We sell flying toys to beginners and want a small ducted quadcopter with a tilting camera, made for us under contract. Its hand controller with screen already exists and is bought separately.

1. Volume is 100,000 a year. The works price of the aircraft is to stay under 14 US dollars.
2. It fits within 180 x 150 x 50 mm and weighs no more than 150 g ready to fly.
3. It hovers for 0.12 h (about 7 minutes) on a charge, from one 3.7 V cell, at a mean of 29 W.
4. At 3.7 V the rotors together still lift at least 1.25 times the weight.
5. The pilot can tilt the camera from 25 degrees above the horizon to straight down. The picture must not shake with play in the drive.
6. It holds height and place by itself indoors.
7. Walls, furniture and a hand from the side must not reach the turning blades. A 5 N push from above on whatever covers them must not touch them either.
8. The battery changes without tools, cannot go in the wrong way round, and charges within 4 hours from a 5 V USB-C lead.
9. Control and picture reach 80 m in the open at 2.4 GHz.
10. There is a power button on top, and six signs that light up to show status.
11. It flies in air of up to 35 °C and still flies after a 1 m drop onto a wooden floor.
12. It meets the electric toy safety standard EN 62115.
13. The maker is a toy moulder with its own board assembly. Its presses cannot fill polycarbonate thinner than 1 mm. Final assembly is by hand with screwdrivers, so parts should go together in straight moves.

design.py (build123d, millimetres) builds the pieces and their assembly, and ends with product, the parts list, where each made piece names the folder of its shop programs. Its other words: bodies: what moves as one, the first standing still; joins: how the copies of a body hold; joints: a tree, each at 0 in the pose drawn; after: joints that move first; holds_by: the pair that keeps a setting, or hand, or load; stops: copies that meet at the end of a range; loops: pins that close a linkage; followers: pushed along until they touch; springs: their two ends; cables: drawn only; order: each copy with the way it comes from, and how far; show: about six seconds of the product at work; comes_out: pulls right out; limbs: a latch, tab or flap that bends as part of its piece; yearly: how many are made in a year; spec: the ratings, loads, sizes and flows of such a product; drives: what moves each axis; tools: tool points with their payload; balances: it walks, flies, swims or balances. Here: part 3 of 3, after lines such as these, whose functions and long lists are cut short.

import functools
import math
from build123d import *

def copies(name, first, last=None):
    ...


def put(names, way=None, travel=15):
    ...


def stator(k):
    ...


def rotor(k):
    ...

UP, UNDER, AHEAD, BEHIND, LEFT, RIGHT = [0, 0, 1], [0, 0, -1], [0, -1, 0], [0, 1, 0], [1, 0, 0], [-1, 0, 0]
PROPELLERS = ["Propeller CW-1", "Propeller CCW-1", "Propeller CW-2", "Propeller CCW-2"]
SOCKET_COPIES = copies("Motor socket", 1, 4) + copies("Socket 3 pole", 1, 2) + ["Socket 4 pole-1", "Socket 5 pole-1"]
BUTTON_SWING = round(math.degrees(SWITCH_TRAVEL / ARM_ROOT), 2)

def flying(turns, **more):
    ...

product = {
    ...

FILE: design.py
    "order": [
        put(["Lower frame-1"]),
        *[step for k in range(1, 5) for step in (put(stator(k) + rotor(k), UP, 25), put(copies("Motor screw", 3 * k - 2, 3 * k), UNDER))],
        {"group": "belly", "steps": [put(["Belly cover-1"]), put(["Flow camera-1"], UP), put(copies("Foot", 1, 4), UNDER)]},
        put(["@belly"], UNDER, 20),
        put(copies("Shell screw", 7, 10), UNDER, 25),
        # The battery plug is soldered to the board on the bench, and drops with it into its hole in the frame, where the servo keeps it down
        {"group": "electronics", "steps": [put(["Main board-1"]), put(SOCKET_COPIES, UP), put(["Switch body-1", "Switch plunger-1"], UP), put(["Battery plug-1"], UNDER),
                                           put(["Barometer foam-1", "Video pad-1"], UP)]},
        put(["@electronics"], UP, 20),
        put(copies("Board screw", 1, 4), UP),
        put(copies("Motor plug", 1, 4) + ["Plug 4 pole-1"], UP),
        put(["Video module-1"], UP),
        put(["Plug 5 pole-1"], UP),
        put(["Servo case-1", "Servo horn-1"], UP, 20),
        put(["Plug 3 pole-1"], UP),
        {"group": "strap", "steps": [put(["Servo strap-1"]), put(["Servo pad-1"], UNDER)]},
        put(["@strap"], UP),
        put(copies("Board screw", 5, 6), UP),
        {"group": "pod", "steps": [put(["Pod front-1"]), put(["Camera module-1"], BEHIND), put(["Pod rear-1"], BEHIND), put(["Lens bezel-1"], AHEAD), put(["Lens window-1"], AHEAD),
                                   put(["Tilt spring-1"], RIGHT)]},
        put(["@pod"], UP, 25),
        put(["Tilt link-1"], LEFT, 10),
        {"group": "top", "steps": [put(["Upper shell-1"]), put(["Panel lens-1"], UP), put(["Panel film-1"], UP), {"group": "lamps", "steps": [put(["Lamp board-1"]), put(copies("Lamp", 1, 6), UP), put(["Lamp driver-1"], UNDER)]},
                                   put(["@lamps"], UNDER, 30), put(["Power button-1"], UNDER, 30), put(copies("Board screw", 7, 9), UNDER, 25)]},
        put(["Plug 3 pole-2"], UP),
        put(["@top"], UP, 30),
        put(copies("Shell screw", 1, 6) + copies("Board screw", 12, 19), UNDER, 25),
        put(PROPELLERS, UP),
        put(copies("Propeller screw", 1, 8), UP),
        put(copies("Guard", 1, 2), UP),
        {"group": "pack", "steps": [put(["Battery case-1"]), put(["Cell tape-1"], UP), put(["Cell-1"], UP), put(["Thermistor-1"], UP),
                                    {"group": "pack board", "steps": [put(["Battery board-1"]), put(["Battery socket-1", "Sense resistor-1"], UP)]}, put(["@pack board"], UP),
                                    put(copies("Board screw", 10, 11), UP), put(["Battery lid-1"], UP)]},
        put(["@pack"], BEHIND, 85),
    ],
    "show": [
        {"move": {"power button": BUTTON_SWING}, "seconds": 0.3},
        {"move": {"power button": 0}, "light": True, "seconds": 0.3},
        {"move": flying(2), "seconds": 1},
        {"move": flying(8, **{"camera tilt": 90}), "seconds": 1.6, "steady": True},
        {"move": flying(14, **{"camera tilt": -30}), "seconds": 1.8, "steady": True},
        {"move": flying(17, **{"camera tilt": 0}), "seconds": 1},
    ],
    "spec": {"size": [160, 133, None], "grams": 120, "volts": 3.7, "watts": 29, "run_hours": 0.12},
}
